We need a heavy tracked bomb disposal robot for police bomb squads, who want to clear car boots, lockers and left luggage without sending anyone in. We'd build about ten a year. It has to go through a 700 mm doorway, and the tracked base should stay under 1.9 m long so it can turn on a landing. The van's lift takes 700 kg. It should do 15 m a minute on the flat, climb a 30° ramp and a 200 mm step, and work four hours on a charge, in rain and mud.

The arm must hold 30 kg at full stretch to any side on level ground, and 60 kg close in. It should pick a case off the floor 0.9 m ahead of the tracks, reach 2.1 m up, and grip things 250 mm thick. It also carries the squad's own disruptor, ready to fire while the hand is working. That recoils with 150 J, and its clamp takes two M8 screws 78 mm apart in line with the barrel. Nothing may fire because of one fault in the software, and one red button has to stop everything. The operator is out of sight, on radio with a cable as backup, so they need to see ahead, behind and what the hand is doing, and to hear.

This is a premium product: reliability and repair in the field come before price, but don't waste money. We're a small machining and welding shop. At ten a year I can't pay for large moulds or casting patterns, and our deburring tumbler takes nothing longer than 300 mm.

# The design

## What the doorway and the 30 kg case demand

The doorway fixes the width, and the load at full stretch fixes almost everything else. The grip point ends up 2,008 mm from the turret axis (168 + 619 + 591 + 630).

- **Arm.** The load alone puts 30 × 9.81 × 0.63 = 185 N m on the wrist. With the links' own weight I estimate 210 N m at the wrist, 550 at the elbow and 1,100 at the shoulder.
- **Tipping sideways.** The pads' outer edge is 325 mm from the centre. The load tips with 30 × (2.008 − 0.325) = 50 kg m and the arm with about 45. The chassis, about 448 kg, resists with 448 × 0.325 = 146 kg m, a margin of 1.5. Another 30 kg uses all of it, so 60 kg is for close work only. The drives could still carry it out that far, so a load sensor at the wrist must let the controller halt the arm before the margin drops below 1.3. That allows 146 / 1.3 − 45 = 67 kg m of load, so a small error in sensor or weights won't stop the 50 that 30 kg needs. The disruptor isn't in these sums: at full stretch each kilo of it adds 1.0 kg m to the arm's 45. The squad must tell us its weight; above about 17 kg the controller would stop the 30 kg case short.
- **Ramp.** At 633 kg with the load, 30° takes 3.1 kN, plus about 0.5 kN of drag. On a 64 mm sprocket radius that is 115 N m per track.
- **Shot.** 150 J stopped in 50 mm is 3 kN.

## Choices that shape the machine

| Question | Chosen | Rejected, and why |
|---|---|---|
| Tracks | Bought slat chain with small rubber pads | Moulded belts need large moulds for loops of 2.8 m and 1.1 m. A torn pad comes off with two screws. |
| Arm drives | Three motors on a shoulder box, with chains in the links | Motors at elbow and wrist add 4.9 kg × 9.81 × (0.62 + 1.21) = 88 N m. The shoulder drive would then carry 1,190 of its 1,215 N m, before counting the gears out there. |
| Front track lift | Two-stage telescopic actuator | The pins stand 327 mm apart at +45° and 571 mm at −15°. One stage with 244 mm of stroke leaves 83 mm for gear, nut and eyes. |
| Energy | Two 12 V, 140 Ah lead batteries | Lithium is lighter, but 84 kg low between the tracks is useful ballast. |

The lower arm runs beside the forearm, with 41 mm between the profiles, so the two fold past each other. The forearm's centre line is 25 mm from the turret axis, so a shot puts only 3,000 × 0.025 = 75 N m on the turret.

## Three worm wheels on one axis

The three drives turn concentric shafts: 75 mm at the shoulder's clutch, then 55 and 35 mm tubes. A fixed 20 mm rod in the middle keeps the camera post upright through its own chain. Because the chains start on the turret, forearm and hand keep their attitude while the lower arm swings. Each worm wheel then carries only the difference between its joint and the next.

| Axis | Wheel load, 30 kg at full reach | Rated | Clutch slips |
|---|---|---|---|
| Shoulder | 550 N m | 1,200 | 1,600 |
| Elbow | 340 N m | 900 | 1,200 |
| Wrist | 210 N m | 400 | 600 |

A 75 N m gearmotor through a 36-tooth wheel at about 45% gives 75 × 36 × 0.45 = 1,215 N m, at 48 / 36 = 1.3 rpm. A worm this inefficient does not run back, and each motor also has a brake. The turret uses the same worm and wheel, with a 35 N m motor: 567 N m, rated at 400.

The plate clutches protect the drive chains in a collision. The elbow's 16B chain pulls 1,200 / 0.049 = 24.5 kN at slip, against 60 kN breaking load. Its M12 turnbuckle stud then sees about 290 MPa, as does the forearm chain's M10, so both must be high-strength studs. Crossed roller rings carry shoulder, elbow and wrist.

## Links that open for a spanner

No sprocket turns fully round, so a turnbuckle can stay in one straight run and both close and tension the chain. Each link has a hatch for the spanners; the camera post's chain is set through the open elbow hub instead. The lower arm is 150 × 88 mm, with 10 mm narrow walls that take the hubs' screws and 5 mm wide walls. Even with the whole 1,100 N m at the hatch, bending there is about 20 MPa.

## Hand and disruptor

The jaws are parallelograms driven by one worm between two wheels. Rated torque gives 275 / 2 / 0.195 = 705 N per jaw. With friction of 0.5 on two pads that holds 705 N, against 589 N for 60 kg. The worm keeps the grip when power fails.

The disruptor rides on a carriage above the forearm. A hydraulic damper rated at 250 J takes the shot, and springs only bring the carriage back.

## Tracks and front lift

Each 170 N m traction motor turns a 21-tooth sprocket at 42 rpm: 21 × 19.05 × 42 = 16.8 m/min. The actuator's shortest lever is 168 mm, at −15°, where 10 kN still presses the front wheels down with 10 × 168 / 357 = 4.7 kN.

## How ten a year are made

| Pieces | Material | Process and what it asks |
|---|---|---|
| Hull, front frame | S355 | Laser-cut plate, 3 to 12 mm, and turned pieces, welded; most threads and the paint follow |
| Track pads | Natural rubber on S355 plates | Small press mould; tapered sides |
| Drive sprockets | C45 | Turned; each row of teeth milled from its own side |
| Idle drums, front sprockets | 7075-T6 | Turned, milled |
| Worms, arm shafts | 42CrMo4 | Turned, some ground; worm threads hardened |
| Worm wheels | Phosphor bronze | Turned from cast tube, teeth milled and lapped |
| Jaw wheels | Ductile iron | Turned, milled |
| Arm profiles | 6063-T6 | Extruded, sawn, milled |
| Arm hubs, box side and rear walls | 6061-T6 | Milled from both sides |
| Jaws | 7075-T6 | Milled |
| Hand cover | PA12 | Laser-sintered, 3 mm wall, no mould |

Pieces too long for the tumbler have their open edges broken by 0.3 mm on the machine. Motors, bearings, chains, amplifiers, cameras and slip rings are bought.

## Cables and the firing line

The arm's cables pass a slip ring under the deck and rise in a 44 mm bore tube that turns with the turret. They cross shoulder, elbow and wrist in loops. The firing cable stays outside the links and crosses the elbow on its axis.

The stop button has two contacts. One drops the main contactor, so the brakes fall in. The other, in series with an arming key, cuts the firing supply. At rest a relay disconnects and shorts both firing leads.

## Assembly and repair

Weld and paint the hull, then fit electronics, batteries, front frame, drives and wheels. Close the padded chains round the wheels. Add deck and pedestal, the bench-built shoulder box, then arm, hand, camera and holder. The battery lid slides out to the left under the turret motor, so fuses and the arm's connector are reached with the arm in place.

## Check against the brief

- **700 mm door:** met; 675.5 mm over the hub-cap screws, 12 mm a side.
- **Base under 1.9 m:** met; 1.71 m with the front tracks level.
- **700 kg:** met on estimate. I specify 550 kg, but the pieces add up to about 603 kg; weigh the first one.
- **30 kg at full stretch:** torque met; tipping margin 1.5 on level ground without the disruptor, to be worked out with its weight and tested.
- **60 kg close in:** torque to be checked with the load on the hook named below. At the middle of the pads it would take 396 of the wrist's 400 N m, and farther out too much. To the side, the 60 N m roll drive allows 60 / 589 = 0.10 m. The grip relies on a friction of 0.5, to be tested. Its margin of 705 / 589 = 1.2 is too thin for a case that may explode, so anything over 30 kg must hang by handle or strap from a hook on the hand, nearer the wrist than the pads.
- **Floor, 0.9 m ahead:** met; 1.06 m at 100 mm grip height.
- **2.1 m up:** met; 2.35 m. Hand and camera share a plane, so the controller forbids a straight upright arm, which would reach 2.53 m.
- **250 mm grip:** met; 300 mm.
- **15 m/min:** met; 16.8.
- **30° ramp:** torque suffices; grip and balance to be tested.
- **200 mm step:** the front tracks' underside lifts to 262 mm; to be tested. Clearance is only 48 mm under the noses.
- **Four hours:** not shown. 3,360 Wh / 650 W = 5.2 h nominal, but drained this fast, lead gives about 80% of its 20-hour rating: 4.1 h, and less when cold or old. The mean power is an estimate, to be tested; if an aged pair falls short, the batteries must grow or the power come down.
- **Disruptor:** recoil energy and 78 mm spacing met. It has its own holder, so the hand stays free, but raised and open jaws can enter the line of fire. With the forearm within 30° of square to the lower arm, and over a wider range where the arm's weight adds to it, 3 kN × 0.619 m can slip the shoulder clutch, so avoid firing there. The controller must block the shot in both cases, going by the joint and jaw encoders; the firing positions this costs have to be worked out.
- **Stop button:** built in as above; to be tested. It sits on the deck, out of the operator's reach, so the console needs a red button too, which cuts the contactor and the firing supply through a separate safety receiver, by radio or tether. The receiver must also cut both when it loses the signal.
- **No shot from one software fault:** met with the key out or the stop pressed. Missed once armed: one controller board then switches the firing output, and nothing independent of it has to agree. A second relay must be added, which keeps the firing leads disconnected and shorted until the safety receiver switches it, and that only while the operator holds down a firing button on the console.
- **Rain and mud:** gaskets and seals fitted; to be tested. The traction gearboxes with their sockets, the arm and turret motors and the front actuator stand in the open but are listed without a protection class, so the order must name one that suits. The battery bay needs open vents, so no wading.
- **Seeing, hearing, control:** four cameras, two lamps, a microphone, radio and tether socket fitted; range to be tested. The console and the tether's cable aren't in the model yet and have to be chosen.
- **Tooling:** no large moulds or patterns, but two extrusion dies serve only 4 to 5 m of each profile a year.
- **Cost:** not costed; add it up before release, and compare the two dies with links screwed together from milled plates.

Two more trade-offs remain. The hand hangs 258 mm to the side of the lower arm and twists it, which needs a test at the hatch. Several doweled pieces are reamed together, so they are replaced as pairs.

The model that follows doesn't yet have the load limit, the hook, the firing block, the console's stop or the second firing relay. All five hold up its release: please don't hand a robot to a squad without them.

design.py (build123d, millimetres) builds the pieces and their assembly, and ends with product, the parts list, where each made piece names the folder of its shop programs. Its other words: bodies: what moves as one, the first standing still; joins: how the copies of a body hold; joints: a tree, each at 0 in the pose drawn; stops: copies that meet at the end of a range; loops: pins that close a linkage; couples: gears, screws, belts and cables; springs: their two ends; cables: drawn only; order: each copy with the way it comes from, and how far; show: about six seconds of the product at work; yearly: how many are made in a year; spec: the ratings, loads, sizes and flows of such a product; drives: what moves each axis; tools: tool points with their payload; tolerances: datums, sizes and fits that matter, by piece. Part 1 of 7:

FILE: design.py
"""Heavy tracked bomb disposal robot. x forward from the front axle, y to the robot's left, z up."""

import functools
import math
from contextlib import contextmanager

from build123d import *
from build123d.topology import SkipClean


def sin(angle):
    return math.sin(math.radians(angle))


def cos(angle):
    return math.cos(math.radians(angle))


def circle_of(d, count, start=0, about=(0, 0)):
    return [(about[0] + d / 2 * cos(start + 360 * k / count), about[1] + d / 2 * sin(start + 360 * k / count)) for k in range(count)]


def grid(xs, ys):
    return [(x, y) for x in xs for y in ys]


def both(size, about=0):
    return (about - size, about + size)


FLIPPER_ANGLE, TURRET_ANGLE, SHOULDER_ANGLE, FOREARM_ANGLE, HAND_ANGLE, CAMERA_ANGLE = 26, -6, 146.5, -1, -6, -27

# Materials and finishes
S235, S355, C45, CRMO, INOX = "mild steel S235", "structural steel S355", "steel C45", "alloy steel 42CrMo4", "stainless steel 304"
AL, AL_HARD, AL_SHEET, AL_PROFILE = "aluminium 6061-T6", "aluminium 7075-T6", "aluminium 5052-H32", "aluminium 6063-T6"
BRONZE = "phosphor bronze"
OLIVE, BLACK, PALE, FIRING_YELLOW = "#2f2e22 paint", "#17181a paint", "#e4e4dc paint", "#b8a91e rubber"

# Every screw is set with a locking compound, which also seals the threads that run through a wall.
# Screws: pitch, clearance hole, ISO 4762 head, its counterbore, its key
PITCH = {3: 0.5, 4: 0.7, 5: 0.8, 6: 1, 8: 1.25, 10: 1.5, 12: 1.75}
CLEAR = {3: 3.4, 4: 4.5, 5: 5.5, 6: 6.6, 8: 9, 10: 11, 12: 13.5}
HEAD = {3: 5.5, 4: 7, 5: 8.5, 6: 10, 8: 13, 10: 16, 12: 18}
COUNTERBORE = {3: 6.5, 4: 8.2, 5: 9.8, 6: 11, 8: 15, 10: 18, 12: 20}
HEX_KEY = {3: 2.5, 4: 3, 5: 4, 6: 5, 8: 6, 10: 8, 12: 10}
SMALL_KEY = {3: 2, 4: 2.5, 5: 3, 6: 4, 8: 5, 10: 6, 12: 8}  # ISO 7380 and ISO 10642
BUTTON = {3: 5.7, 4: 7.6, 5: 9.5, 6: 10.5, 8: 14, 10: 17.5}  # ISO 7380 head
HEXAGON = {10: (16, 6.4), 12: (18, 7.5)}  # ISO 4017 head: flats, height
PLAY = 0.04  # off a shaft that runs or slips in its bore
TIGHT = 0.02  # interference of a bearing ring or a bush
KEY_PLAY = 0.3  # over the back of a key
END_PLAY = 0.1  # at a thrust washer
LEAD_IN = 0.5  # chamfer on turned edges
EDGE_BREAK = 0.3  # the programs break the open edges of pieces that are too large for the tumbler
KEYS = {10: (8, 4), 6: (6, 3.5), 5: (5, 3)}  # DIN 6885 width: height, depth in the shaft; 4 in place of 5 leaves a wall in the hollow shafts
CIRCLIPS = {35: (1.5, 33, 1.6, 3.9, 5.6), 55: (2, 52, 2.15, 5.4, 7.2), 75: (2.5, 72, 2.65, 7, 8.4)}  # DIN 471 shaft: thickness, groove, its width, back, lug

# Hull
HULL_REAR, HULL_FRONT, HULL_HALF, HULL_LOW, HULL_TOP = -1003, -146, 200, 64, 425
HULL_PLATE, END_PLATE, FLOOR_TOP, FRAME_THICK = 8, 6, 76, 10
INSIDE = HULL_HALF - HULL_PLATE
DECK, DECK_SEAM, LID_REAR, RIM_Y = 435, -468, -945, 184
LID_SCREWS = grid((-934, -700), both(RIM_Y)) + grid([-479], (-60, RIM_Y))  # none lies under the turret's motor
DECK_SCREWS = grid((-455, -380, -300, -160), both(RIM_Y)) + grid([-160], both(70))
CLAMP_XS, CLAMP_BOLTS, CLAMP_Z, CLAMP_TOP_XS = (-830, -577, -225), both(30), 408, both(25)
CLAMP_TOP_SCREWS = [(x + u, y) for x, u in grid(CLAMP_XS, CLAMP_TOP_XS) for y in both(RIM_Y)]
CLAMP_TOP_SCREWS.remove((CLAMP_XS[2] + CLAMP_TOP_XS[0], -RIM_Y))  # the turret's gearhead stands there
HULL_TAIL, REAR_BAR_ZS = -1211, (240, 290)
FRONT_SCREWS, ACTUATOR_LUG_SCREWS, BEAM_SCREWS = grid([-110], (355, 395)), [(-68, 450), (-118, 383)], grid(both(52), [-6]) + grid(both(30), [-26])  # they fill the threads for attachments
RAMP_X, RAMP_SCREWS = -545, grid(both(47), both(120))
BATTERY, BATTERY_POLES, BATTERY_X = (345, 172, 280), 135, -732  # 12 V, 140 Ah
BATTERY_TIES, BATTERY_ROOM = grid(both(186, BATTERY_X), [0]), 3.5  # room all round for cases 2 oversize
TRAY_X, TRAY_Z, TRAY_FEET = -355, 90, grid((-20, 172), both(158))
MAST_X, MAST_Y, MAST_HEIGHT, MAST_SCREWS = -992, 145, 297, grid((8, 32), both(26))
STOP_BUTTON = (-424, 148)
HULL_CAMERA, HULL_CAMERA_SCREWS = (105, 360), circle_of(52, 4, 45)
FRONT_GLAND, REAR_GLANDS, TETHER_AT = (-70, 385), grid(both(45), [300]) + grid(both(75), [390]), (0, 220)
AERIAL_BACK, AERIAL_STUD = 30, 14
ISOLATOR_AT, ARMING_AT = (-140, 290), (55, 220)
VENT_D, INLET_AT, OUTLET_AT, VENT_SCREWS = 52, (0, 190), (140, 375), grid(both(38), both(26))  # 20 cm2 each, to EN 62485-2
SHELF_XS, SHELF_Z, SHELF_SCREWS = (-534, -434), 280, grid((-470, -445), both(162))
SIDE_SCREWS = grid(range(-591, -470, 40), [376])
SPARE_SCREWS, HANGER_SCREWS = SIDE_SCREWS[:2], SIDE_SCREWS[2:]
NOSE_TOP, CORNER_STRAP = 370, (12, 3)

# Running gear
SLAT_AT, SLAT_THICK, PAD_HEIGHT, PAD_LENGTH = 9.5, 3, 22.5, 33
PAD_PLATE, PAD_RIM, PAD_SCREW_IN = 5, 3, 30
WHEEL_TEETH, DRIVE_TEETH = 24, 21
AXLE_Z = 19.05 / 2 / math.sin(math.pi / WHEEL_TEETH) + SLAT_AT + SLAT_THICK + PAD_HEIGHT
REAR_WHEEL_X, SPRUNG_XS = -900, (-614, -304)
SPROCKET_AT, ROLLERS, ROLLER_RADIUS = (-1125.5, 290), ((-214, 323), (-895, 323)), 44
SAG, SAG_RADIUS = 17, 2500
MAIN_Y, MAIN_WIDTH, FRONT_Y, FRONT_WIDTH = 223, 104, 96, 84  # inner face and width of the drums
STRAND_IN = 14  # from a drum's face to the middle of its chain
SPIGOT_D, FLANGE_WEB, FLANGE_BOLTS, CAP_BOLTS = 72, 5, 92, 62
ARM_Y, ARM_THICK = HULL_HALF + 1, 12
ARM_PIVOT, ARM_TAIL, STRUT_LENGTH, STRUT_Y = (113, -17), (-148, -23), 182, 270  # from the wheel's centre
PIVOT_SCREWS, STRUT_SCREWS = grid((-10, 0, 10), [0]), grid(both(21), both(21))
PIVOT_D, PIVOT_BOSS, PIVOT_NECK = 30, 46, 42
PIVOT_SPIGOT, PIVOT_BUSH, PIVOT_SEAL = (28.5, 28), (34, 40), (37, 4)  # outside and length; 2.7 kN on a wheel put 12 MPa on the bush's edge
BOSS_LENGTH = PIVOT_BUSH[1] + 2 * PIVOT_SEAL[1]
PIVOT_END = BOSS_LENGTH + 2 * (ARM_Y - HULL_HALF + END_PLAY)
NOSE_SCREWS = circle_of(98, 6)
GEARBOX_HALF, GEARBOX_SCREWS, MOTOR_IN = 70, grid(both(50), both(50)), 50
TAKE_UP, JACKS, JACK_BOSS = (-14, 8), grid(both(165), [SPROCKET_AT[1]]), 32  # the gearbox's 22 of travel take up 39 of track, a pair of links
END_RECESS = 10  # for the washer and screw that keep a track sprocket on its shaft
COVER_FOOT, COVER_HEIGHT, COVER_D, COVER_SEAMS = 105, 305, 140, (243, 275)
BUMPER_ZS, BUMPER_SCREWS = (35, -85), both(28)

# Front tracks
FLIPPER_LENGTH, FLIPPER_Y, BEAM_X = 357.1, 72, 388  # the length closes a chain of 60 pitches
ACTUATOR_PIN, ROD_EYE = (-90, 412), (345, 15)

# Worm sets of turret, shoulder, elbow and wrist
WORM_MODULE, WORM_TEETH, WORM_D, WORM_HALF, WHEEL_WIDTH, BACKLASH = 4, 36, 48, 34, 30, 0.3
WORM_CENTRES = (WORM_MODULE * WORM_TEETH + WORM_D) / 2
WORM_ROOM, WORM_SHOULDER, WORM_PIN, WORM_SCREWS = 92, 70, 61, circle_of(66, 6, 30)
WORM_SHIM, WORM_DOWELS, MOTOR_PILOT, HOUSING_BORE = 1, circle_of(66, 2), 40, 45
CLUTCH_SEAT, CLUTCH_D, CLUTCH_KEY, CLUTCH_KEYS, CLUTCH_TABS = 95, 130, 10, (0, 180), range(30, 360, 60)
CLUTCH_BACK, CLUTCH_RECESS, CLUTCH_PITCH, CLUTCH_NUT, THRUST = -23, 5, 1.5, 12, 2
BASKET, BASKET_TOP, EAR_WIDTH = (131, 141), 35, 12  # on the wheel's side, for the outer plates
INNER_PLATE, OUTER_PLATE, PRESSURE_RING = 1.2, 1.5, 5
SPRING_THICK, SPRING_CONE = 4, 1  # the disc spring, and what is left of its cone as fitted
# The plates run in the worm's grease, under 18 kN or 2.9 MPa. With a friction of 0.1 each face holds 102 N m, and the wheel and each pair of plates have two:
# the shoulder slips at 1600 N m, the elbow at 1200, wrist and turret at 600. Each is set by its nut, greased, against a torque arm.
CLUTCH_PAIRS = {"shoulder": 7, "elbow": 5, "wrist": 2, "turret": 2}
NUT_SEATS = {name: WHEEL_WIDTH / 2 + pairs * (INNER_PLATE + OUTER_PLATE) + PRESSURE_RING + SPRING_THICK + SPRING_CONE for name, pairs in CLUTCH_PAIRS.items()}
CLUTCH_ENDS = {name: math.ceil(seat + CLUTCH_NUT) for name, seat in NUT_SEATS.items()}

# Turret
TURRET_X, TURRET_WORM_Z, PEDESTAL_TOP, SLEW_Z = -345, 484, 530, 540
PEDESTAL = [(-108, -108, 30), (163, -108, 12), (163, 108, 12), (-108, 108, 30)]
PEDESTAL_BOLTS, PEDESTAL_DOWELS = grid([-89], both(89)) + grid((54, 151), both(100)), grid([130], both(100))
TURRET_NIPPLE, STANDPIPE_D = (118, 0), 56
TURRET_MOTOR_SCREWS = grid(both(25), both(36))
CABLE_TUBE, TUBE_FOOT, TUBE_SLOT = (44, 48), 426, (6, 8)  # it turns with the turret and drives the slip ring
COLLECTOR_LENGTH, COLLECTOR_NECK, COLLECTOR_SCREWS = 150, 10, circle_of(102, 4, 45)  # the turret's slip ring
TURNTABLE_SCREWS = circle_of(156, 3, 60)
SENSOR_AT, SENSOR_BESIDE, SENSOR_SCREWS = 80, 26, grid(both(14), [0])

# Crossed roller rings: bore, outside, width, rollers' circle, holes, inner and outer circle of holes, thread
SLEW_RING = dict(bore=90, d=210, width=25, rollers=147.5, count=12, inner=112, outer=187, m=8)
SHOULDER_RING = dict(bore=80, d=165, width=22, rollers=124, count=10, inner=97, outer=148, m=5)
ARM_RING = dict(bore=55, d=120, width=15, rollers=85, count=8, inner=65, outer=105, m=5)

# Shoulder box, from the shoulder axis
SHOULDER_X, SHOULDER_Z = 168, 687
BOX_HALF, BOX_LOW, BOX_TOP, BOX_WALL = 104, -102, 141, 12
BOX_RIGHT, BOX_LEFT, BOX_INSIDE = -200, 87, (-188, 57)
CHIN = [(68, BOX_LOW), (BOX_HALF, -28), (BOX_HALF, BOX_TOP)]
WORM_YS = {"shoulder": 17.5, "elbow": -65.5, "wrist": -148.5}
RIGHT_WALL_SCREWS = grid(both(98), (128, 56)) + [(-98, -85)]
LEFT_WALL_SCREWS, REAR_WALL_BOLTS = grid([98], (128, 111, 80, 56)), grid([76], (126, 96, 66, -62))
BOX_FOOT_BOLTS, BOX_FOOT_SCREWS = grid((-76, -50, 52), [72]), grid((-75, 50), [-194]) + grid([-98], (-160, -110))
RIGHT_WALL_DOWELS, LEFT_WALL_DOWELS = grid(both(98), (110, 78)), grid([98], (68, 40))  # they take the worms' thrust
BOX_LID_SCREWS = grid(both(98), (-105, -15)) + grid(both(70), (-194, 72))
SIDE_COVER_SCREWS, ANCHOR_ANGLE, ANCHOR_SCREWS, ANCHOR_CAP_SCREWS = circle_of(178, 6, 30), 40, circle_of(90, 4, 50), grid((-23, 0, 23), [0])

# Roller chains, ISO 606; buckle: the thread of the turnbuckle that closes one
CHAIN_12B = dict(pitch=19.05, roller=12.07, inside=11.68, link=15.62, plate=1.8, height=16.13, pin=5.72, width=22.7, tooth=11)
CHAIN_16B = dict(pitch=25.4, roller=15.88, inside=17.02, link=25.45, plate=3.1, height=21.08, pin=8.28, width=36.1, tooth=16, buckle=12)
CHAIN_12BH = dict(pitch=19.05, roller=12.07, inside=11.68, link=16.6, plate=2.4, height=16.13, pin=5.94, width=25.2, tooth=11, buckle=10)
CHAIN_10B = dict(pitch=15.875, roller=10.16, inside=9.65, link=13.28, plate=1.5, height=14.73, pin=5.08, width=19.6, tooth=9, buckle=10)
CHAIN_06B = dict(pitch=9.525, roller=6.35, inside=5.72, link=8.53, plate=1, height=8.26, pin=3.28, width=13.5, tooth=5.3, buckle=5)

# Chain drives of the arm; ends: of a sprocket's hub, from the chain's middle at y; buckle: its place along the link
LOWER_BUCKLE_X, FOREARM_BUCKLE_X = 396, 326
ARM_CHAINS = {"elbow": dict(chain=CHAIN_16B, teeth=12, strands=[0], y=131.5, ends=(-18, 18), bore=55, hub=72, screw=0, buckle=LOWER_BUCKLE_X),
              "wrist": dict(chain=CHAIN_12BH, teeth=17, strands=[0], y=164, ends=(-14, 12), bore=35, hub=58, screw=0, buckle=LOWER_BUCKLE_X),
              "level": dict(chain=CHAIN_06B, teeth=24, strands=[0], y=180, ends=(-3.5, 12.5), bore=20, hub=56, screw=7, buckle=546),
              "forearm": dict(chain=CHAIN_10B, teeth=14, strands=both(8.3), y=38.5, ends=(-16, 16), bore=35, hub=54, screw=0, buckle=FOREARM_BUCKLE_X)}
SPLINE_MODULE, SPLINE_PLAY, SPLINE_RELIEF = 1, 0.06, 11  # involute splines, 20 degrees, with a relief for the hob

# Arm
LOWER_LENGTH, FOREARM_LENGTH = 619, 591
ELBOW_RANGE = (-150, 10)  # from straight
LOWER_Y, LOWER_WIDTH, LOWER_HALF = 106, 88, 75
FOREARM_Y, FOREARM_WIDTH, FOREARM_HALF = -15, 80, 55
SHOULDER_HUB = dict(radius=100, room=88, half=LOWER_HALF, lug=10, width=LOWER_WIDTH, socket=(105, 165), back=14)
ELBOW_HUB = dict(radius=85, room=75, half=LOWER_HALF, lug=10, width=LOWER_WIDTH, socket=(85, 145), back=14)
FOREARM_HUB = dict(radius=68, room=55, half=FOREARM_HALF, lug=10, width=FOREARM_WIDTH, socket=(43, 93), back=7)
WRIST_HUB = dict(FOREARM_HUB, skirt=25)
# Profiles; walls: the narrow and the wide ones; grooves: their depth, and those along the top; hatch: x and z of the window for the spanners; strip: z of the wear strips
LOWER_LINK = dict(length=LOWER_LENGTH, hubs=(SHOULDER_HUB, ELBOW_HUB), walls=(10, 5), grooves=(2, ()), hatch=(both(60, LOWER_BUCKLE_X), (6, 82)), strip=(7, 72))
FOREARM_LINK = dict(length=FOREARM_LENGTH, hubs=(FOREARM_HUB, WRIST_HUB), walls=(8, 6), grooves=(3, both(13)), hatch=(both(52, FOREARM_BUCKLE_X), (7, 73)), strip=(8, 46))
HATCH_RIM, HATCH_THICK, WEAR_STRIP, COLLAR, PROFILE_EDGE = (14, 4.5), 3, 2, (5, 3), 1.5
ELBOW_RING_Y, ELBOW_RING_TURN, ELBOW_FLANGE, ELBOW_NOSE, ELBOW_DOWELS = 97, 18, 7, 46, circle_of(63, 6, 30)
ELBOW_MAGNETS_AT, ELBOW_SWITCH_SCREWS = 38, grid([65], both(7))
WRIST_COVER_DOWELS, WRIST_SENSOR_SCREWS, WRIST_SENSOR_LEAD = grid([-35], both(50.5)), grid(both(15), both(15)), (17, 0)
HUB_COVER, LUG_SCREW_IN, SHOULDER_BOLTS, CONE_SCREWS = 6, 14, circle_of(138, 8, 22.5), circle_of(112, 3)
MICROPHONE_X = 70
FLANGE_D, FLANGE_ZS = 160, (-2, 5)  # the shoulder shaft's flange is let into the hub's floor, clear of the chain
RISERS = {"shoulder": (-14, -5, 10), "elbow": (10, -11, 10), "wrist": (-4, -14.5, 10), "encoders": (16, 3, 6.5), "arm": (0, 11, 17.5), "firing": (-15, 7, 7)}  # x, y, d of the cables in the turret
LOWER_CABLE_XS, FOREARM_CABLE_XS, SENSOR_ENTRY, TURRET_SENSOR_WAY = (215, 445), (125, 400), (-68, -72), (-55, 78)
FOREARM_ENTRY_Y = 8  # beside the chain
CLIP_XS, CLIP_IN, CLIP_REACH = (250, 340, 440), 19, 12  # of the firing cable's clips along the lower arm; from its edge to their screw; from that to the cable
CROSS_CLIP = (212, 66)  # x and z of the clip that takes the firing cable across the lower arm's back
HARNESS_X, HARNESS_LEAN, HARNESS_REACH, ANGLE_GLAND = -166, 125, 18, (42, 20)  # the clips at the foot of the shoulder's loop, and the gland at its head
HARNESS_SCREWS, HARNESS_CLIPS = grid(both(16, HARNESS_X), [70]), circle_of(24, 2, HARNESS_LEAN, (HARNESS_X, 14))
SHOULDER_LOOP = [(-252, 69, 67), (-328, 70, 78), (-396, 88, 50), (-420, 135, -3), (-381, 189, -37), (-312, 217, -23), (-250, 218, 23)]
CABLE_HOLE, HAND_LEADS = 24, ((-7, 5), (7, 5), (0, 4))  # place and d of the leads to the roll motor, the jaws, and the gripper's camera and sensors

# Hand: x runs along the roll axis from the wrist axis
WRIST_FLANGE, WRIST_FLAT, WRIST_BOLTS = (-58.5, -46.5), 50, grid(both(26), both(16))
BODY_D, BODY_ENDS, BODY_SCREWS = 112, (-70, 104), circle_of(99, 4, 45)
BODY_SEAM, BODY_TOP_SCREW = -24, [(0, 16)]
COVER_END, COVER_SECTION = -234, (63, 67, 27)
COVER_WALL, COVER_ROOM = 3, 0.25  # the room lies all round the plate that carries the printed cover
ROLL_BEARINGS, ROLL_MOTOR_SCREWS, COUPLING_SCREWS = (-42, 94), circle_of(56, 4), circle_of(57.5, 6, 30)
SLIP_RING_SCREW = [(0, BODY_ENDS[0] + 6)]
NECK, NECK_SCREWS, JAW_MOTOR_SCREWS, PALM_SCREWS = (120, 146), grid(both(34), both(24)), circle_of(36, 4, 45), grid(both(8), both(34))
PALM_HALF, PALM_PLATE, HEEL, NOSE = 17, 8, (146, 172), (346, 366)
PLATE_SCREWS = grid([165], both(19) + both(34)) + grid([356], both(19))
JAW_MODULE, JAW_TEETH, JAW_WHEEL_WIDTH, JAW_WORM_D, JAW_WORM_HALF, JAW_WORM_PIN = 3, 22, 33, 35, 18, 181
JAW_LEDGE = 60  # width of the raised sector on a jaw wheel's faces; its square ends leave no thin piece of tooth
INNER_PIVOT, PIVOT_STEP = (315, (JAW_MODULE * JAW_TEETH + JAW_WORM_D) / 2), (-90, 42)
LINK_LENGTH, LINK_WIDTH, LINK_THICK, JAW_THICK = 195, 22, 8, 17
GUARD, GUARD_SCREWS, JAW_NIPPLE, GREASE_HALF = (256, 296), grid([266], both(26)), [(286, 0)], 14
JAW_GAPS, LINK_TAIL, JAW_STOP_D = (0, 300), 20, 10
LINK_SCREWS, FINGER, FINGER_SCREWS, FEELER_SCREW = grid(both(19), [0]), (22, 160), grid((86, 145), both(13.5)), [(154, 0)]
HAND_CAMERA_SCREWS, HAND_ENTRY = grid([185], both(27)), -105

# Camera head, from the elbow axis
BRACKET_YS, POST_AT, POST_HEIGHT, POST_SCREWS = (-107, -25), (-60, -104, 135), 66, circle_of(78, 4, 45)
HEAD_SECTION, HEAD_YS, HEAD_WALL, HEAD_MOTOR_SCREWS = (65, 67, 16), (-44, 52), 16, grid(both(18), both(18))
HEAD_ENTRY, HEAD_EXIT, HEAD_SOCKET = (-41, -30), (-34, -10), (24, -36)
HEAD_COVER_SCREWS = grid(both(61), [38]) + grid(both(40), [-59])
CASE_Z, CASE_HALF, CASE_ENDS, TILT_HUB_SCREWS = 152, 35, (-50, 98), circle_of(32, 4, 45)
CASE_SCREWS, LAMP_BAR_X, LAMP_Y = grid(both(12), [0]), 58, 54

# Disruptor holder, from the elbow axis and the middle of the forearm
HOLDER_CLAMPS, STUD_Y = {216: 215, 440: 160}, 45  # place: length of its studs
RAIL, RAIL_Z, HOLDER_POST, GUIDE_Y, GUIDE_Z = (160, 718), (78, 93), 25, 17, 125
RAIL_SCREWS, REAR_POST_SCREW = grid((405, 500, 630, 685), [sum(RAIL_Z) / 2]), [(7.5, 110)]  # they fill the threads for attachments
CARRIAGE, GUIDE_D, SPRING_D, SPRING_WIRE = (487, 587), 16, 23.5, 3
RECOIL, RECOIL_PIN, DAMPER_D, DAMPER_Z, BUFFER = (-60, 15), 12, 25, 106, 10

# Electronics on the tray, and on the shelf under the lid: size of each unit, and where its copies stand
UNITS = {"Traction amplifier": ((120, 76, 55), grid([-106], both(118))),
         "Contactor": ((60, 48, 62), [(-75, 0)]),
         "Joint amplifier": ((76, 26, 84), grid([26], range(-136, 89, 28))),
         "Converter": ((76, 36, 70), [(26, 126)])}
SHELF_UNITS = {"Fuse board": ((120, 46, 36), (-509, -95)),
               "Main fuse": ((84, 28, 30), (-509, 35)),
               "Logic fuse": ((46, 24, 30), (-509, 128)),
               "Arm connector": ((110, 40, 40), (-460, 0))}
FUSE_WAYS = grid(range(-30, 31, 10), both(12))
FEEDS = (8, 8, 10, 10, 10, 6, 6, 6, 6)  # d of each joint amplifier's supply cable: 2 x 2.5, 2 x 6 and 2 x 1 mm2
RADIO, RADIO_AT = (104, 72, 48), (132, -76)
BOARD, BOARD_AT, BOARD_SCREWS = (96, 150), (130, 69), grid(both(43), (-70, 0, 70))
BOARD_PLUGS = {"supply": (-40, 57), "stop": (-40, 28), "arming": (-40, 12), "firing": (-40, -54),
               "bus": (34, -34), "tether": (30, -50), "radio": (32, 14), "sensors": (22, 58)}


# ---- Features that many pieces share ----

PIECES = {}
UP = (Align.CENTER, Align.CENTER, Align.MIN)
CENTRE = [(0, 0)]


def listed(function, entry):
    PIECES[function.__name__[5:].replace("_", " ").capitalize()] = entry
    return functools.cache(function)


def made(material, finish, **more):
    """Lists a piece that the shop makes."""
    return lambda function: listed(function, {"folder": function.__name__[5:], "material": material, "finish": finish, **more})


def bought(name, material, finish, grams, **more):
    """Lists a bought part, or one part of a bought unit."""
    return lambda function: listed(function, {"bought": name, "material": material, "finish": finish, "grams": grams, **more})


def on(side, at, spots):
    """Places on the face that looks toward side ("+z"), with their z pointing out; a spot gives the other two coordinates in the order x, y, z."""
    axis = "xyz".index(side[1])
    out = [int(side[0] + "1") * (k == axis) for k in range(3)]
    return [Location(Plane((*spot[:axis], at, *spot[axis:]), x_dir=(0, 1, 0) if axis == 0 else (1, 0, 0), z_dir=out)) for spot in spots]


def bore(places, d, depth):
    with Locations(*places):
        Cylinder(d / 2, depth, align=(Align.CENTER, Align.CENTER, Align.MAX), mode=Mode.SUBTRACT)


def drilled(places, d, depth):
    """A blind hole with the drill's point."""
    bore(places, d, depth)
    with Locations(*[place * Pos(0, 0, -depth) for place in places]):
        Cone(0, d / 2, 0.3 * d, align=(Align.CENTER, Align.CENTER, Align.MAX), mode=Mode.SUBTRACT)


def boss(places, d, height):
    with Locations(*places):
        Cylinder(d / 2, height, align=UP)


def tap(places, m, depth):
    """A blind thread, with the tap drill running on below it."""
    bore(places, m, depth)
    bore(places, round(m - PITCH[m] + 0.01, 1), depth + 2 * PITCH[m])


def counterbore(places, m, depth, sunk=None):
    bore(places, CLEAR[m], depth)
    bore(places, COUNTERBORE[m], sunk or m + 0.5)


def countersink(places, m, depth):
    with Locations(*places):
        CounterSinkHole(CLEAR[m] / 2, 1.12 * m, depth, 90)


def block(xs, ys, zs, mode=Mode.ADD):
    with Locations((sum(xs) / 2, sum(ys) / 2, sum(zs) / 2)):
        Box(abs(xs[1] - xs[0]), abs(ys[1] - ys[0]), abs(zs[1] - zs[0]), mode=mode)


def outline(points, plane=Plane.XY):
    """A sketch through corners (u, v) or (u, v, radius)."""
    if sum(a[0] * b[1] - a[1] * b[0] for a, b in zip(points, points[1:] + points[:1])) < 0:
        points = points[::-1]
    with BuildSketch(plane) as sketch:
        Polygon(*[p[:2] for p in points], align=None)
        for u, v, radius in (p for p in points if len(p) > 2):
            fillet(sketch.vertices().sort_by_distance((u, v, 0))[0], radius)
    return sketch.sketch


def rounded(us, vs, radius):
    return [(us[0], vs[0], radius), (us[1], vs[0], radius), (us[1], vs[1], radius), (us[0], vs[1], radius)]


def eight_sided(half_u, half_v, corner, radius):
    quarter = [(half_u, half_v - corner), (half_u - corner, half_v)]
    half = quarter + [(-u, v) for u, v in quarter[::-1]]
    return [(u, v, radius) for u, v in half + [(-u, -v) for u, v in half]]


def steps(start, *lands):
    """Corners (d, z) of a stepped round: it starts at z = start, and each land (d, z) runs on to its z."""
    return [corner for (d, z), (_, before) in zip(lands, [(0, start), *lands]) for corner in ((d, before), (d, z))]


def turned(outside, inside=None, lead_in=LEAD_IN):
    """The half section between two rows of corners (d, z), with a chamfer on each square outer edge."""
    inside = inside or [(0, outside[0][1]), (0, outside[-1][1])]
    corners, points = [Vector(d / 2, z) for d, z in outside + inside[::-1]], []
    for before, here, after in zip(corners[-1:] + corners, corners, corners[1:] + corners[:1]):
        a, b = here - before, after - here
        if lead_in and here.X > 0 and min(a.length, b.length) > 2.4 * lead_in and a.normalized().cross(b.normalized()).Z > 0.999:
            points += [here - a.normalized() * lead_in, here + b.normalized() * lead_in]
        else:
            points.append(here)
    return outline([(p.X, p.Y) for p in points], Plane.XZ)


def ring(inner, outer, length, start=0, lead_in=0):
    with BuildPart() as part:
        revolve(turned(steps(start, (outer, start + length)), steps(start, (inner, start + length)), lead_in), Axis.Z)
    return part.part


def keyseat(d, width, middle, length, turn=0):
    """An end-milled seat on the +x side of a shaft, for a square-ended key of that length."""
    with BuildSketch(Plane.YZ.offset(d / 2 - KEYS[width][1])) as seat:
        with Locations((0, middle)):
            SlotCenterToCenter(length, width, rotation=90)
    extrude(Rot(0, 0, turn) * seat.sketch, width, mode=Mode.SUBTRACT)


def key_top(d, width):
    return d / 2 + KEYS[width][0] - KEYS[width][1]


def keyway(d, width, zs, side=1):
    block((0, side * (key_top(d, width) + KEY_PLAY)), both(width / 2), zs, Mode.SUBTRACT)


def involute_gap(module, teeth, backlash, shift=0):
    """The gap after a tooth that points along +x; shift is in mm."""
    pitch = module * teeth / 2
    base, root, tip = pitch * cos(20), pitch + shift - 1.25 * module, pitch + shift + 1.2 * module
    low = max(base, root + 0.33 * module)
    involute = lambda r: math.degrees(math.sqrt(max(r / base, 1) ** 2 - 1) - math.acos(min(base / r, 1)))
    half = lambda r: 90 / teeth + math.degrees((backlash / 2 - shift * sin(20) / cos(20)) / pitch) - involute(pitch) + involute(r)
    foot = half(root) - math.degrees(0.2 * module / root)
    at = lambda r, turn: (r * cos(180 / teeth + turn), r * sin(180 / teeth + turn))
    with BuildSketch() as gap:
        with BuildLine():
            for side in (1, -1):
                ThreePointArc(*[at(r, side * half(r)) for r in (low, (low + tip) / 2, tip)])
            Polyline(at(low, half(low)), at(root, foot), at(root, -foot), at(low, -half(low)))
            Polyline(at(tip, half(tip)), at(tip + module, half(tip)), at(tip + module, -half(tip)), at(tip, -half(tip)))
        make_face()
    return gap.face()


def spline_teeth(d):
    return round(d / SPLINE_MODULE) - 2


def spline_gaps(d, play):
    gap = involute_gap(SPLINE_MODULE, spline_teeth(d), play)
    return [Rot(0, 0, 360 * k / spline_teeth(d)) * gap for k in range(spline_teeth(d))]


def spline(d, zs):
    extrude([Pos(0, 0, zs[0]) * gap for gap in spline_gaps(d, SPLINE_PLAY)], zs[1] - zs[0], dir=(0, 0, 1), mode=Mode.SUBTRACT)


def spline_bore(d):
    """What a splined hub is bored to before it is broached."""
    return d - 3.5 * SPLINE_MODULE


def spline_socket(d):
    gaps = spline_gaps(d, 0)
    with BuildSketch() as socket:
        Circle(d / 2 + 0.15 * SPLINE_MODULE)
        add(gaps, mode=Mode.SUBTRACT)
        Circle(spline_bore(d) / 2)
    return socket.sketch


def threads(places, m, depth, male=False, pitch=None):
    return [{"male": male, "d": m, "pitch": pitch or PITCH[m], "from": tuple(p.position), "to": tuple((p * Pos(0, 0, -depth)).position)} for p in places]


# ---- Standard parts ----


def hexagon(flats, z, height, mode):
    extrude(outline(circle_of(flats / cos(30), 6), Plane.XY.offset(z)), height, mode=mode)


def shank(m, length):
    return [(m - 1, -length), (m, 0.5 - length)]


@functools.cache
def make_cap_screw(m, length):
    with BuildPart() as screw:
        revolve(turned(shank(m, length) + [(m, 0), (HEAD[m], 0), (HEAD[m], 0.9 * m), (HEAD[m] - 0.2 * m, m)], lead_in=0), Axis.Z)
        hexagon(HEX_KEY[m], 0.45 * m, m, Mode.SUBTRACT)
    return screw.part


@functools.cache
def make_button_screw(m, length):
    d, high = BUTTON[m], 0.55 * m
    with BuildPart() as screw:
        with BuildSketch(Plane.XZ):
            with BuildLine():
                Polyline((0.2 * d, high), (0, high), (0, -length), *[(u / 2, z) for u, z in shank(m, length)], (m / 2, 0), (d / 2, 0), (d / 2, 0.15 * high))
                ThreePointArc((d / 2, 0.15 * high), (0.385 * d, 0.65 * high), (0.2 * d, high))
            make_face()
        revolve(axis=Axis.Z)
        hexagon(SMALL_KEY[m], 0.4 * high, m, Mode.SUBTRACT)
    return screw.part


@functools.cache
def make_sunk_screw(m, length):
    with BuildPart() as screw:
        revolve(turned(shank(m, length) + [(m, -0.62 * m), (2.24 * m, 0)], lead_in=0), Axis.Z)
        hexagon(SMALL_KEY[m], -0.44 * m, m, Mode.SUBTRACT)
    return screw.part


@functools.cache
def make_hexagon_screw(m, length):
    with BuildPart() as screw:
        revolve(turned(shank(m, length) + [(m, 0)], lead_in=0), Axis.Z)
        hexagon(HEXAGON[m][0], 0, HEXAGON[m][1], Mode.ADD)
    return screw.part


@functools.cache
def make_set_screw(m, length):
    with BuildPart() as screw:
        revolve(turned(shank(m, length) + [(m, 0)], lead_in=0), Axis.Z)
        hexagon(m / 2, -0.48 * m, m, Mode.SUBTRACT)
    return screw.part


@functools.cache
def make_key(width, height, length):
    with BuildPart() as key:
        block((0, height), both(width / 2), both(length / 2))
    return key.part


@functools.cache
def make_dowel(d, length):
    return ring(0, d, length, lead_in=0.1 * d)


@functools.cache
def make_grommet(inner, hole, wall):
    """Its flange lies on z = 0, and its bead springs out behind the wall."""
    with BuildPart() as grommet:
        revolve(turned([(hole - 1, -wall - 1.5), (hole + 1.6, -wall)] + steps(-wall, (hole, 0), (hole + 5, 2)), steps(-wall - 1.5, (inner, 2)), 0), Axis.Z)
    return grommet.part


@functools.cache
def make_bush(inner, outer, length):
    return ring(inner, outer + 2 * TIGHT, length, lead_in=0.3)


@functools.cache
def make_washer(m, outer, thick):
    return ring(m * 1.05, outer, thick)


@functools.cache
def make_thrust_washer(d, outer, thick):
    return ring(d + 0.2, outer, thick)


@functools.cache
def make_circlip(d):
    thick, groove, _, back, lug = CIRCLIPS[d]
    with BuildPart() as clip:
        boss([Pos(-back / 4, 0)], groove + 1.5 * back, thick)
        block((0, groove / 2 + lug), both(1.4 * lug), (0, thick))
        Hole(groove / 2)
        block((0, d), both(0.4 * lug), (0, thick), Mode.SUBTRACT)
        bore(on("+z", thick, grid([(groove + lug) / 2], both(0.9 * lug))), 2.5, thick)
    return clip.part


def circlip_groove(d, z, side):
    """It begins at z, and runs on toward that side."""
    _, groove, width, *_ = CIRCLIPS[d]
    start, end = sorted((z, z + side * width))
    revolve(turned(steps(start, (d + 1, end)), steps(start, (groove, end)), 0), Axis.Z, mode=Mode.SUBTRACT)


@functools.cache
def make_bearing_inner(inner, outer, width):
    return ring(inner, inner + 0.32 * (outer - inner), width)


@functools.cache
def make_bearing_outer(inner, outer, width):
    return ring(inner + 0.32 * (outer - inner) + 0.6, outer, width, lead_in=0.3)


@functools.cache
def make_magnet(d, height):
    return ring(0, d, height)


@bought("ISO4035 M10", "steel", "zinc steel", 6)
def make_thin_nut():
    with BuildPart() as nut:
        hexagon(HEXAGON[10][0], 0, 5, Mode.ADD)
        Hole(5)
    return nut.part


@bought("funnel grease nipple M6, DIN 3405 A", "steel", "blackened steel", 2, threads=threads([Pos()], 6, 5.5, True))
def make_grease_nipple():
    with BuildPart() as nipple:
        revolve(turned(steps(-5.5, (6, 0)), steps(-5.5, (2.5, 0))), Axis.Z)
        hexagon(7, 0, 3, Mode.ADD)
        revolve(turned([(2, 1.5), (5, 3)], lead_in=0), Axis.Z, mode=Mode.SUBTRACT)
    return nipple.part


@bought("DIN6799 8", "spring steel", "steel", 1)
def make_clip():
    with BuildPart() as clip:
        Cylinder(8, 1, align=UP)
        Hole(4)
        extrude(outline([(2, -3.2), (9, -4), (9, 4), (2, 3.2)]), 1, mode=Mode.SUBTRACT)
    return clip.part


def headed_pin(d, grip):
    """A pivot pin from z = 0 down, grooved for a DIN 6799 clip of size 8."""
    with BuildPart() as pin:
        revolve(turned(steps(-grip - 4, (d - PLAY, 0), (d + 6, 3))), Axis.Z)
        revolve(turned(steps(-grip - 1.1, (d + 1, -grip)), steps(-grip - 1.1, (8, -grip)), 0), Axis.Z, mode=Mode.SUBTRACT)
    return pin.part


# ---- Roller chains ----


def pitch_radius(teeth, chain=CHAIN_12B):
    return chain["pitch"] / 2 / sin(180 / teeth)


def tread_radius(radius, chain=CHAIN_12B):
    """The drum on which the link plates lie when the pins run at that radius."""
    return math.floor(10 * (math.sqrt(radius ** 2 - chain["pitch"] ** 2 / 4) - chain["height"] / 2)) / 10


def chain_pins(wheels, chain=CHAIN_12B, start=0):
    """The pins of a closed chain, anticlockwise round wheels (x, y, radius); a negative radius is a sag."""
    pitch, headings, runs = chain["pitch"], [], []
    for (x0, y0, r0), (x1, y1, r1) in zip(wheels, wheels[1:] + wheels[:1]):
        headings.append(math.atan2(y1 - y0, x1 - x0) - math.asin((r1 - r0) / math.hypot(x1 - x0, y1 - y0)))
        runs.append(math.sqrt((x1 - x0) ** 2 + (y1 - y0) ** 2 - (r1 - r0) ** 2) / pitch)
    turns = [2 * math.asin(pitch / 2 / r) for _, _, r in wheels]
    wraps = [(headings[k] - headings[k - 1]) % math.copysign(math.tau, turn) / turn for k, turn in enumerate(turns)]
    whole = sum(runs) + sum(wraps)
    count, pins = 2 * round(whole / 2), []
    for number in range(count):
        along, k = (number + start) * whole / count, 0
        while along > wraps[k] + runs[k]:
            along, k = along - wraps[k] - runs[k], k + 1
        (x, y, r), heading, straight = wheels[k], headings[k - 1] + min(along, wraps[k]) * turns[k], max(along - wraps[k], 0) * pitch
        pins.append(Vector(x + r * math.sin(heading) + straight * math.cos(heading), y - r * math.cos(heading) + straight * math.sin(heading)))
    return pins


def open_pins(row, length, seat, buckle):
    """The pins of an arm's chain round two like sprockets on the x axis, of which the far one turns a seat to that angle. It is open for its turnbuckle at x = buckle on the +y side."""
    pitch, teeth, radius = row["chain"]["pitch"], row["teeth"], pitch_radius(row["teeth"], row["chain"])
    run, half_gap, phase = length / pitch, 1.5 * pitch + 15, (seat + 90) * teeth / 360 % 1
    first, last = math.ceil((half_gap - buckle) / pitch - run - teeth / 2 - phase), math.floor((length - buckle - half_gap) / pitch + teeth / 2 - phase)
    pins = []
    for number in range(first, last + (last - first) % 2):
        along = number + phase  # in pitches from the foot of the far sprocket
        far, near = min(max(along, 0), teeth / 2), max(min(along + run, 0), -teeth / 2)
        lower = min(max(along, -run), 0)
        angle = (far + near) * 360 / teeth
        pins.append(Vector(length + pitch * (2 * lower + far + near - along) + radius * sin(angle), -radius * cos(angle)))
    return pins


def near_seat(row, length, seat):
    """The angle, closest to 0, to which the near sprocket of that chain turns a seat."""
    tooth = 360 / row["teeth"]
    return (seat + (length / row["chain"]["pitch"] + 0.5) * tooth) % tooth - tooth / 2


def turnbuckle(length, chain, width):
    """Along x: a yoke and a stud at each end, and a sleeve with right and left hand threads between two lock nuts."""
    flats, stud = math.floor(0.9 * chain["height"]), length / 2 - chain["pitch"] / 3
    sleeve = stud - chain["buckle"]
    with BuildPart() as buckle:
        boss(on("+x", -stud, CENTRE), chain["buckle"], 2 * stud)
        for side in (1, -1):
            block((side * stud, side * length / 2), both(chain["height"] / 2), both(width / 2))
        for start, end in (both(sleeve - 5), (sleeve - 4, sleeve), (-sleeve, 4 - sleeve)):
            extrude(outline(circle_of(flats / cos(30), 6, 30), Plane.YZ.offset(start)), end - start)
    return buckle.solid()


def pad_screws(width):
    return grid([0], both(width / 2 - PAD_SCREW_IN))


def link_places(pins):
    return [Location((p + q) / 2, (0, 0, math.degrees(math.atan2(q.Y - p.Y, q.X - p.X)))) for p, q in zip(pins, pins[1:] + pins[:1])]


def seat_angle(pins, x, y):
    """The way that a sprocket at x, y turns one of its seats to a roller."""
    pin = min(pins, key=lambda p: math.hypot(p.X - x, p.Y - y))
    return math.degrees(math.atan2(pin.Y - y, pin.X - x))


def roller_chain(pins, chain=CHAIN_12B, strands=(0,), slat=0):
    """Straight-sided links; on a track, a slat joins the outer links of both strands."""
    ways = [(q - p).normalized() for p, q in zip(pins, pins[1:] + pins[:1])]
    mitres = [Vector(a.Y + b.Y, -a.X - b.X) * chain["height"] / 2 / (1 + a.dot(b)) for a, b in zip(ways[-1:] + ways, ways)]
    rim, hollow = (Wire.make_polygon([pin + side * mitre for pin, mitre in zip(pins, mitres)]) for side in (1, -1))
    loop, parts = Face(rim, [hollow]), []
    if "buckle" in chain:
        middle, gap = Pos((pins[0] + pins[-1]) / 2), (pins[0] - pins[-1]).length - chain["pitch"]
        loop = (loop - middle * Face.make_rect(gap, 2 * chain["height"])).face()
        parts.append(turnbuckle(gap, chain, chain["link"] + 2 * strands[-1]).moved(middle))
    band = extrude(loop, (chain["link"] - chain["inside"]) / 2, dir=(0, 0, 1)).solid()  # the inner plates are one band
    roller = ring(0, chain["roller"], chain["inside"], -chain["inside"] / 2).solid()
    with BuildSketch() as plate:
        SlotCenterToCenter(chain["pitch"], 0.88 * chain["height"])
    with BuildPart() as outer:
        for z, way in grid(strands, (1, -1)):
            start = z + way * chain["link"] / 2
            extrude(Pos(0, 0, start) * plate.sketch, way * chain["plate"])
            boss(on("+z" if way > 0 else "-z", start, grid(both(chain["pitch"] / 2), [0])), chain["pin"], (chain["width"] - chain["link"]) / 2)
            if slat:
                block(both(8), (-SLAT_AT, 0), (start, start + way * chain["plate"]))
        if slat:
            block(both(PAD_LENGTH / 2 - 1), (-SLAT_AT - SLAT_THICK, -SLAT_AT), both(slat / 2))
            bore(on("+y", -SLAT_AT, pad_screws(slat)), CLEAR[6], SLAT_THICK)
    parts += [band.moved(Pos(0, 0, z + start)) for z, start in grid(strands, (-chain["link"] / 2, chain["inside"] / 2))]
    parts += [roller.moved(Pos(pin.X, pin.Y, z)) for pin, z in grid(pins, strands)] + [solid.moved(place) for place, solid in grid(link_places(pins)[::2], outer.solids())]
    with SkipClean():
        return Part(Compound(parts[0].fuse(*parts[1:], glue=True).solids()).wrapped)


def tooth_gaps(teeth, z, length, chain=CHAIN_12B, start=0):
    middle, seat, flank = pitch_radius(teeth, chain), 0.51 * chain["roller"], 28
    near = (middle - seat * sin(flank), seat * cos(flank))
    far = (near[0] + 1.35 * seat * cos(flank), near[1] + 1.35 * seat * sin(flank))
    with BuildSketch() as gap:
        with BuildLine():
            ThreePointArc(near, (middle - seat, 0), (near[0], -near[1]))
            Polyline((near[0], -near[1]), (far[0], -far[1]), (far[0] + 2, 0), far, near)
        make_face()
    extrude([(Rot(0, 0, start + 360 * k / teeth) * Pos(0, 0, z) * gap.sketch).face() for k in range(teeth)], length, dir=(0, 0, 1), mode=Mode.SUBTRACT)


def tip_diameter(teeth, chain=CHAIN_12B):
    return round(2 * pitch_radius(teeth, chain) + 0.6 * chain["roller"])


# ---- Hull ----

SPRUNG_Z = AXLE_Z - pitch_radius(WHEEL_TEETH) + CHAIN_12B["height"] / 2 + tread_radius(pitch_radius(WHEEL_TEETH))


def moved(spots, x, y):
    return [(u + x, v + y) for u, v in spots]


@made(S355, OLIVE)
def make_hull_side():
    """Drawn in side view; the tail carries the traction gearbox and the nose the front axle."""
    top = functools.partial(on, "+z", HULL_PLATE)
    with BuildPart() as side:
        extrude(outline([(-80, HULL_LOW), (-40, 48, 20), (60, 48, 56), (60, 150, 40), (25, 228, 30), (HULL_FRONT, NOSE_TOP), (HULL_FRONT, HULL_TOP), (HULL_REAR, HULL_TOP),
                         (HULL_REAR, 375, 6), (HULL_TAIL, 375, 20), (HULL_TAIL, 195, 30), (HULL_REAR, 185, 6), (HULL_REAR, HULL_LOW)]), HULL_PLATE)
        bore(top([(0, AXLE_Z)]), 82, HULL_PLATE)
        bore(top(moved(NOSE_SCREWS, 0, AXLE_Z)), 6, HULL_PLATE)
        bore(top([(REAR_WHEEL_X, AXLE_Z), *ROLLERS]), 20, HULL_PLATE)
        bore(top(HANGER_SCREWS), CLEAR[5], HULL_PLATE)
        bore(top(SPARE_SCREWS), 5, HULL_PLATE)
        with BuildSketch():  # the traction gearbox is jacked back in these slots to tension the track
            for spots, d in ((CENTRE, 70), (GEARBOX_SCREWS, CLEAR[10])):
                with Locations(*moved(spots, SPROCKET_AT[0] + sum(TAKE_UP) / 2, SPROCKET_AT[1])):
                    SlotCenterToCenter(TAKE_UP[1] - TAKE_UP[0], d)
        extrude(amount=HULL_PLATE, mode=Mode.SUBTRACT)
        for x in SPRUNG_XS:
            bore(top(moved([ARM_PIVOT], x, SPRUNG_Z)), PIVOT_SPIGOT[0], HULL_PLATE)
            bore(top(moved(STRUT_SCREWS, x + ARM_TAIL[0], SPRUNG_Z + ARM_TAIL[1] + STRUT_LENGTH)), 8, HULL_PLATE)
        bore(top([(x + u, CLAMP_Z) for x, u in grid(CLAMP_XS, CLAMP_BOLTS)]), 8, HULL_PLATE)
    return side.part


@made(S355, OLIVE)
def make_corner_strap():
    """It stiffens a side where the front plate meets it."""
    with BuildPart() as strap:
        block(both(CORNER_STRAP[0] / 2, HULL_FRONT - END_PLATE / 2), (HULL_LOW + 4, NOSE_TOP - 6), (0, CORNER_STRAP[1]))
    return strap.part


@made(S355, OLIVE)
def make_hull_floor():
    with BuildPart() as floor:
        block((HULL_REAR, HULL_FRONT), both(INSIDE), (0, END_PLATE))
        bore(on("+z", END_PLATE, moved(TRAY_FEET, TRAY_X, 0)), 5, END_PLATE)
        bore(on("+z", END_PLATE, [(TURRET_X, 0)]), 10, END_PLATE)  # for the drain valve
    return floor.part


@made(S355, OLIVE, threads=threads(on("+z", FRAME_THICK, BATTERY_TIES), 8, FRAME_THICK))
def make_battery_nest():
    with BuildPart() as nest:
        extrude(outline(rounded(both(200, BATTERY_X), both(186), 8)), FRAME_THICK)
        extrude(outline(rounded(both(BATTERY[0] / 2 + BATTERY_ROOM, BATTERY_X), both(BATTERY[1] + BATTERY_ROOM), 4)), FRAME_THICK, mode=Mode.SUBTRACT)
        bore(on("+z", FRAME_THICK, BATTERY_TIES), 8, FRAME_THICK)
    return nest.part


@made("foam", "black rubber")
def make_battery_packing():
    """Closed-cell EPDM round the foot of the batteries; it takes up the scatter of their cases."""
    with BuildPart() as packing:
        for room, radius, mode in ((BATTERY_ROOM, 4, Mode.ADD), (-0.5, 5.5, Mode.SUBTRACT)):
            extrude(outline(rounded(both(BATTERY[0] / 2 + room, BATTERY_X), both(BATTERY[1] + room), radius)), 6, mode=mode)
    return packing.part


def hull_end(camera, glands, vent, spare=()):
    with BuildPart() as end:
        block(both(INSIDE), (FLOOR_TOP, HULL_TOP - FRAME_THICK), (0, END_PLATE))
        bore(on("+z", END_PLATE, [camera]), 24, END_PLATE)
        bore(on("+z", END_PLATE, moved(HULL_CAMERA_SCREWS, *camera)), 5, END_PLATE)
        bore(on("+z", END_PLATE, glands), 20, END_PLATE)  # M20 x 1.5
        bore(on("+z", END_PLATE, [vent]), VENT_D, END_PLATE)
        bore(on("+z", END_PLATE, moved(VENT_SCREWS, *vent)), 4, END_PLATE)
        if spare:
            bore(on("+z", END_PLATE, spare), 6, END_PLATE)
    return end.part


@made(S355, OLIVE)
def make_hull_front():
    return hull_end(HULL_CAMERA, [FRONT_GLAND, ISOLATOR_AT], INLET_AT, FRONT_SCREWS)


@made(S355, OLIVE)
def make_hull_back():
    return hull_end((0, HULL_CAMERA[1]), REAR_GLANDS + [TETHER_AT, ARMING_AT], OUTLET_AT)


@made(S355, OLIVE)
def make_rear_bar():
    with BuildPart() as bar:
        extrude(outline(rounded(both(HULL_HALF), REAR_BAR_ZS, 3)), HULL_PLATE)
    return bar.part


@made(S355, OLIVE)
def make_jack_boss():
    return ring(10, 24, JACK_BOSS)


@made(S355, OLIVE)
def make_deck_frame():
    with BuildPart() as frame:
        block((HULL_REAR, HULL_FRONT), both(INSIDE), (0, FRAME_THICK))
        for xs in ((LID_REAR + 22, DECK_SEAM - 22), (DECK_SEAM + 22, HULL_FRONT - 26)):
            extrude(outline(rounded(xs, both(RIM_Y - 8), 6)), FRAME_THICK, mode=Mode.SUBTRACT)
        bore(on("+z", FRAME_THICK, LID_SCREWS + moved(MAST_SCREWS, MAST_X, MAST_Y) + moved(MAST_SCREWS, MAST_X, -MAST_Y)), 6, FRAME_THICK)
        bore(on("+z", FRAME_THICK, DECK_SCREWS), 8, FRAME_THICK)
    return frame.part


@made(S355, OLIVE)
def make_actuator_lug():
    with BuildPart() as lug:
        extrude(outline([(HULL_FRONT, 335), (-62, 385, 15), (-52, 465, 10), (-110, 482, 10), (HULL_FRONT, 412)]), HULL_PLATE)
        bore(on("+z", HULL_PLATE, [ACTUATOR_PIN]), 12.2, HULL_PLATE)
        bore(on("+z", HULL_PLATE, ACTUATOR_LUG_SCREWS), 6, HULL_PLATE)
    return lug.part

@made("foam", "black rubber")
def make_lid_gasket():
    """Closed-cell EPDM; the lid squeezes it from 3 to 2."""
    with BuildPart() as gasket:
        extrude(outline(rounded((LID_REAR, DECK_SEAM - 1), both(HULL_HALF - 1), 4)), 3)
        extrude(outline(rounded((LID_REAR + 22, DECK_SEAM - 22), both(RIM_Y - 8), 6)), 3, mode=Mode.SUBTRACT)
        bore(on("+z", 3, LID_SCREWS), CLEAR[6], 3)
    return gasket.part


@made(AL_SHEET, OLIVE)
def make_battery_lid():
    with BuildPart() as lid:
        extrude(outline(rounded((LID_REAR, DECK_SEAM - 1), both(HULL_HALF - 1), 4)), 8)
        countersink(on("+z", 8, LID_SCREWS), 6, 8)
        bore(on("+z", 8, moved(RAMP_SCREWS, RAMP_X, 0)), 5, 8)
        bore(on("+z", 8, [spot for spot in CLAMP_TOP_SCREWS if spot[0] < DECK_SEAM]), 6, 8)
    return lid.part


def folded(points, thick, radius, ys):
    """A strip bent across its width, along y: points (x, z) are the corners of its underside."""
    line = [Vector(*p) for p in points]
    ways = [(b - a).normalized() for a, b in zip(line, line[1:])]
    under, over = [], []
    for corner, a, b in zip(line, ways[:1] + ways, ways + ways[-1:]):
        other, bend = corner + Vector(-a.Y - b.Y, a.X + b.X) * thick / (1 + a.dot(b)), a.cross(b).Z
        under.append((corner.X, corner.Y, radius + thick * (bend > 0))[:3 if bend else 2])
        over.append((other.X, other.Y, radius + thick * (bend < 0))[:3 if bend else 2])
    extrude(outline(under + over[::-1], Plane.XZ.offset(-ys[1])), ys[1] - ys[0])


RAMP = dict(points=[(-56, 0), (-34, 0), (0, 20), (34, 0), (56, 0)], thick=2, radius=3, ys=both(155))


@made(AL_SHEET, OLIVE)
def make_lid_rib():
    with BuildPart() as rib:
        folded(**RAMP)
        bore(on("+z", 2, RAMP_SCREWS), CLEAR[5], 2)
    return rib.part


@made(S235, OLIVE)
def make_lid_clamp():
    """Angle 40 x 40 x 4, with its heel on the x axis."""
    with BuildPart() as clamp:
        block(both(45), (0, 40), (0, 4))
        block(both(45), (0, 4), (0, 40))
        bore(on("-y", 0, grid(CLAMP_BOLTS, [DECK + 4 - CLAMP_Z])), CLEAR[8], 4)
        bore(on("+z", 4, grid(CLAMP_TOP_XS, [HULL_HALF + 4 - RIM_Y])), CLEAR[6], 4)
    return clamp.part


@made(S235, BLACK)
def make_bumper():
    """Tube 60 x 40 x 3 along y."""
    with BuildPart() as bumper:
        extrude(outline(rounded(both(30), both(20), 6), Plane.XZ), 48, both=True)
        extrude(outline(rounded(both(27), both(17), 3), Plane.XZ), 48, both=True, mode=Mode.SUBTRACT)
        bore(on("+x", 30, grid(BUMPER_SCREWS, [0])), CLEAR[8], 3)
        bore(on("-x", -30, grid(BUMPER_SCREWS, [0])), 15, 3)
    return bumper.part


@made(INOX, "stainless steel")
def make_mast_foot():
    with BuildPart() as foot:
        extrude(outline(rounded((-50, 46), both(35), 2)), 6)
        bore(on("+z", 6, MAST_SCREWS), CLEAR[6], 6)
    return foot.part


@made(INOX, "stainless steel")
def make_mast_upright():
    half = [(43, 0), (43, 66, 12), (9, 132, 12), (9, MAST_HEIGHT)]
    with BuildPart() as upright:
        extrude(outline(half + [(-p[0], *p[1:]) for p in half[::-1]]), 6)
        extrude(outline([(-31, 40, 4), (31, 40, 4), (31, 63, 4), (0, 120, 4), (-31, 63, 4)]), 6, mode=Mode.SUBTRACT)
    return upright.part


@made(INOX, "stainless steel")
def make_mast_top():
    with BuildPart() as top:
        extrude(outline([(14, -18, 3), (14, 18, 3), (-50, 18, 3), (-50, 70, 3), (-60, 70, 3), (-60, -70, 3), (-50, -70, 3), (-50, -18, 3)]), 4)
        bore(on("+z", 4, [(-AERIAL_BACK, 0)]), CLEAR[8], 4)
    return top.part


def aerial(d, height):
    with BuildPart() as whip:
        revolve(turned(steps(-AERIAL_STUD, (8, 0), (15, 42)) + [(d, 50), (0.7 * d, height)], lead_in=0), Axis.Z)
    return whip.part


@bought("video whip aerial 1.4 GHz, M8 stud", "rubber and brass", "black rubber", 70, threads=threads([Pos()], 8, AERIAL_STUD, True))
def make_video_aerial():
    return aerial(10, 215)


@bought("data whip aerial 430 MHz, M8 stud", "spring steel", "blackened steel", 60, threads=threads([Pos()], 8, AERIAL_STUD, True))
def make_data_aerial():
    return aerial(3, 175)


@bought("cable gland M20 x 1.5, IP68", "PA6", "black plastic", 14, threads=threads([Pos()], 20, 8, True, 1.5))
def make_gland():
    with BuildPart() as gland:
        revolve(turned(steps(-8, (20, 0), (22, 18)) + [(17, 22)], lead_in=0), Axis.Z)
        hexagon(25, 0, 5, Mode.ADD)
        bore([Pos(0, 0, 22)], 12.5, 30)
    return gland.part


@bought("hooded battery vent with flame-arresting gauze, 20 cm2", "PA6", "black plastic", 60)
def make_battery_vent():
    """Its hood is open toward -y."""
    with BuildPart() as vent:
        extrude(outline(rounded(both(44), both(34), 4)), 3)
        block(both(32), both(32), (0, 39))
        block(both(30), (-32, 30), (3, 37), Mode.SUBTRACT)
        bore([Pos(0, 0, 3)], VENT_D, 3)
        bore(on("+z", 3, VENT_SCREWS), CLEAR[4], 3)
    return vent.part


@bought("one-way drain valve M10", "stainless steel", "stainless steel", 10, threads=threads([Pos()], 10, END_PLATE, True))
def make_drain_valve():
    with BuildPart() as valve:
        revolve(turned(steps(-END_PLATE, (10, 0))), Axis.Z)
        hexagon(14, 0, 5, Mode.ADD)
        Hole(2.5)
    return valve.part


@bought("arming key switch 24 V 2 A, key free only when off, IP67, M20 x 1.5", "brass", "nickel", 60, threads=threads([Pos()], 20, 10, True, 1.5))
def make_arming_switch():
    """Drawn with its key taken out."""
    with BuildPart() as switch:
        revolve(turned(steps(-30, (17, -10), (20, 0), (22, 9))), Axis.Z)
        hexagon(25, 0, 4, Mode.ADD)
        block(both(1), both(4), (0, 9), Mode.SUBTRACT)
    return switch.part


@bought("tether and charging socket, 12 poles, IP67, M20 x 1.5", "brass", "nickel", 70, threads=threads([Pos()], 20, 12, True, 1.5))
def make_tether_socket():
    with BuildPart() as socket:
        revolve(turned(steps(-12, (20, 0), (24, 18))), Axis.Z)
        hexagon(27, 0, 4, Mode.ADD)
        bore([Pos(0, 0, 18)], 19, 10)
    return socket.part


@bought("colour driving camera with LED ring, 12 V 4 W, IP67, flanged", "aluminium and glass", BLACK, 220)
def make_hull_camera():
    with BuildPart() as camera:
        revolve(turned(steps(-16, (20, 0), (64, 5), (40, 42))), Axis.Z)
        bore([Pos(0, 0, 42)], 33, 4)
        boss([Pos(0, 0, 38)], 16, 2)
        bore(on("+z", 5, HULL_CAMERA_SCREWS), CLEAR[5], 5)
    return camera.part


# ---- Traction drives: y points outward from the mounting face, z up from the output shaft ----

TRACTION = "traction gear motor 24 V 800 W, bevel gearbox 72:1, 42 rpm, 170 N m, with spring brake and encoder"


def radial(d, z, count=3, start=0, about=(0, 0)):
    return [Pos(*about, z) * Rot(0, 0, start + 360 * k / count) * on("+x", d / 2, CENTRE)[0] for k in range(count)]


GEARBOX_TAPS = on("+y", 0, GEARBOX_SCREWS)
BUMPER_TAPS = [place for side in "+-" for place in on(side + "x", int(side + "1") * GEARBOX_HALF, grid([y - MOTOR_IN for y in BUMPER_SCREWS], BUMPER_ZS))]
COVER_TAPS = radial(COVER_D - 6, COVER_FOOT + 18, 4, 45, (0, -MOTOR_IN))
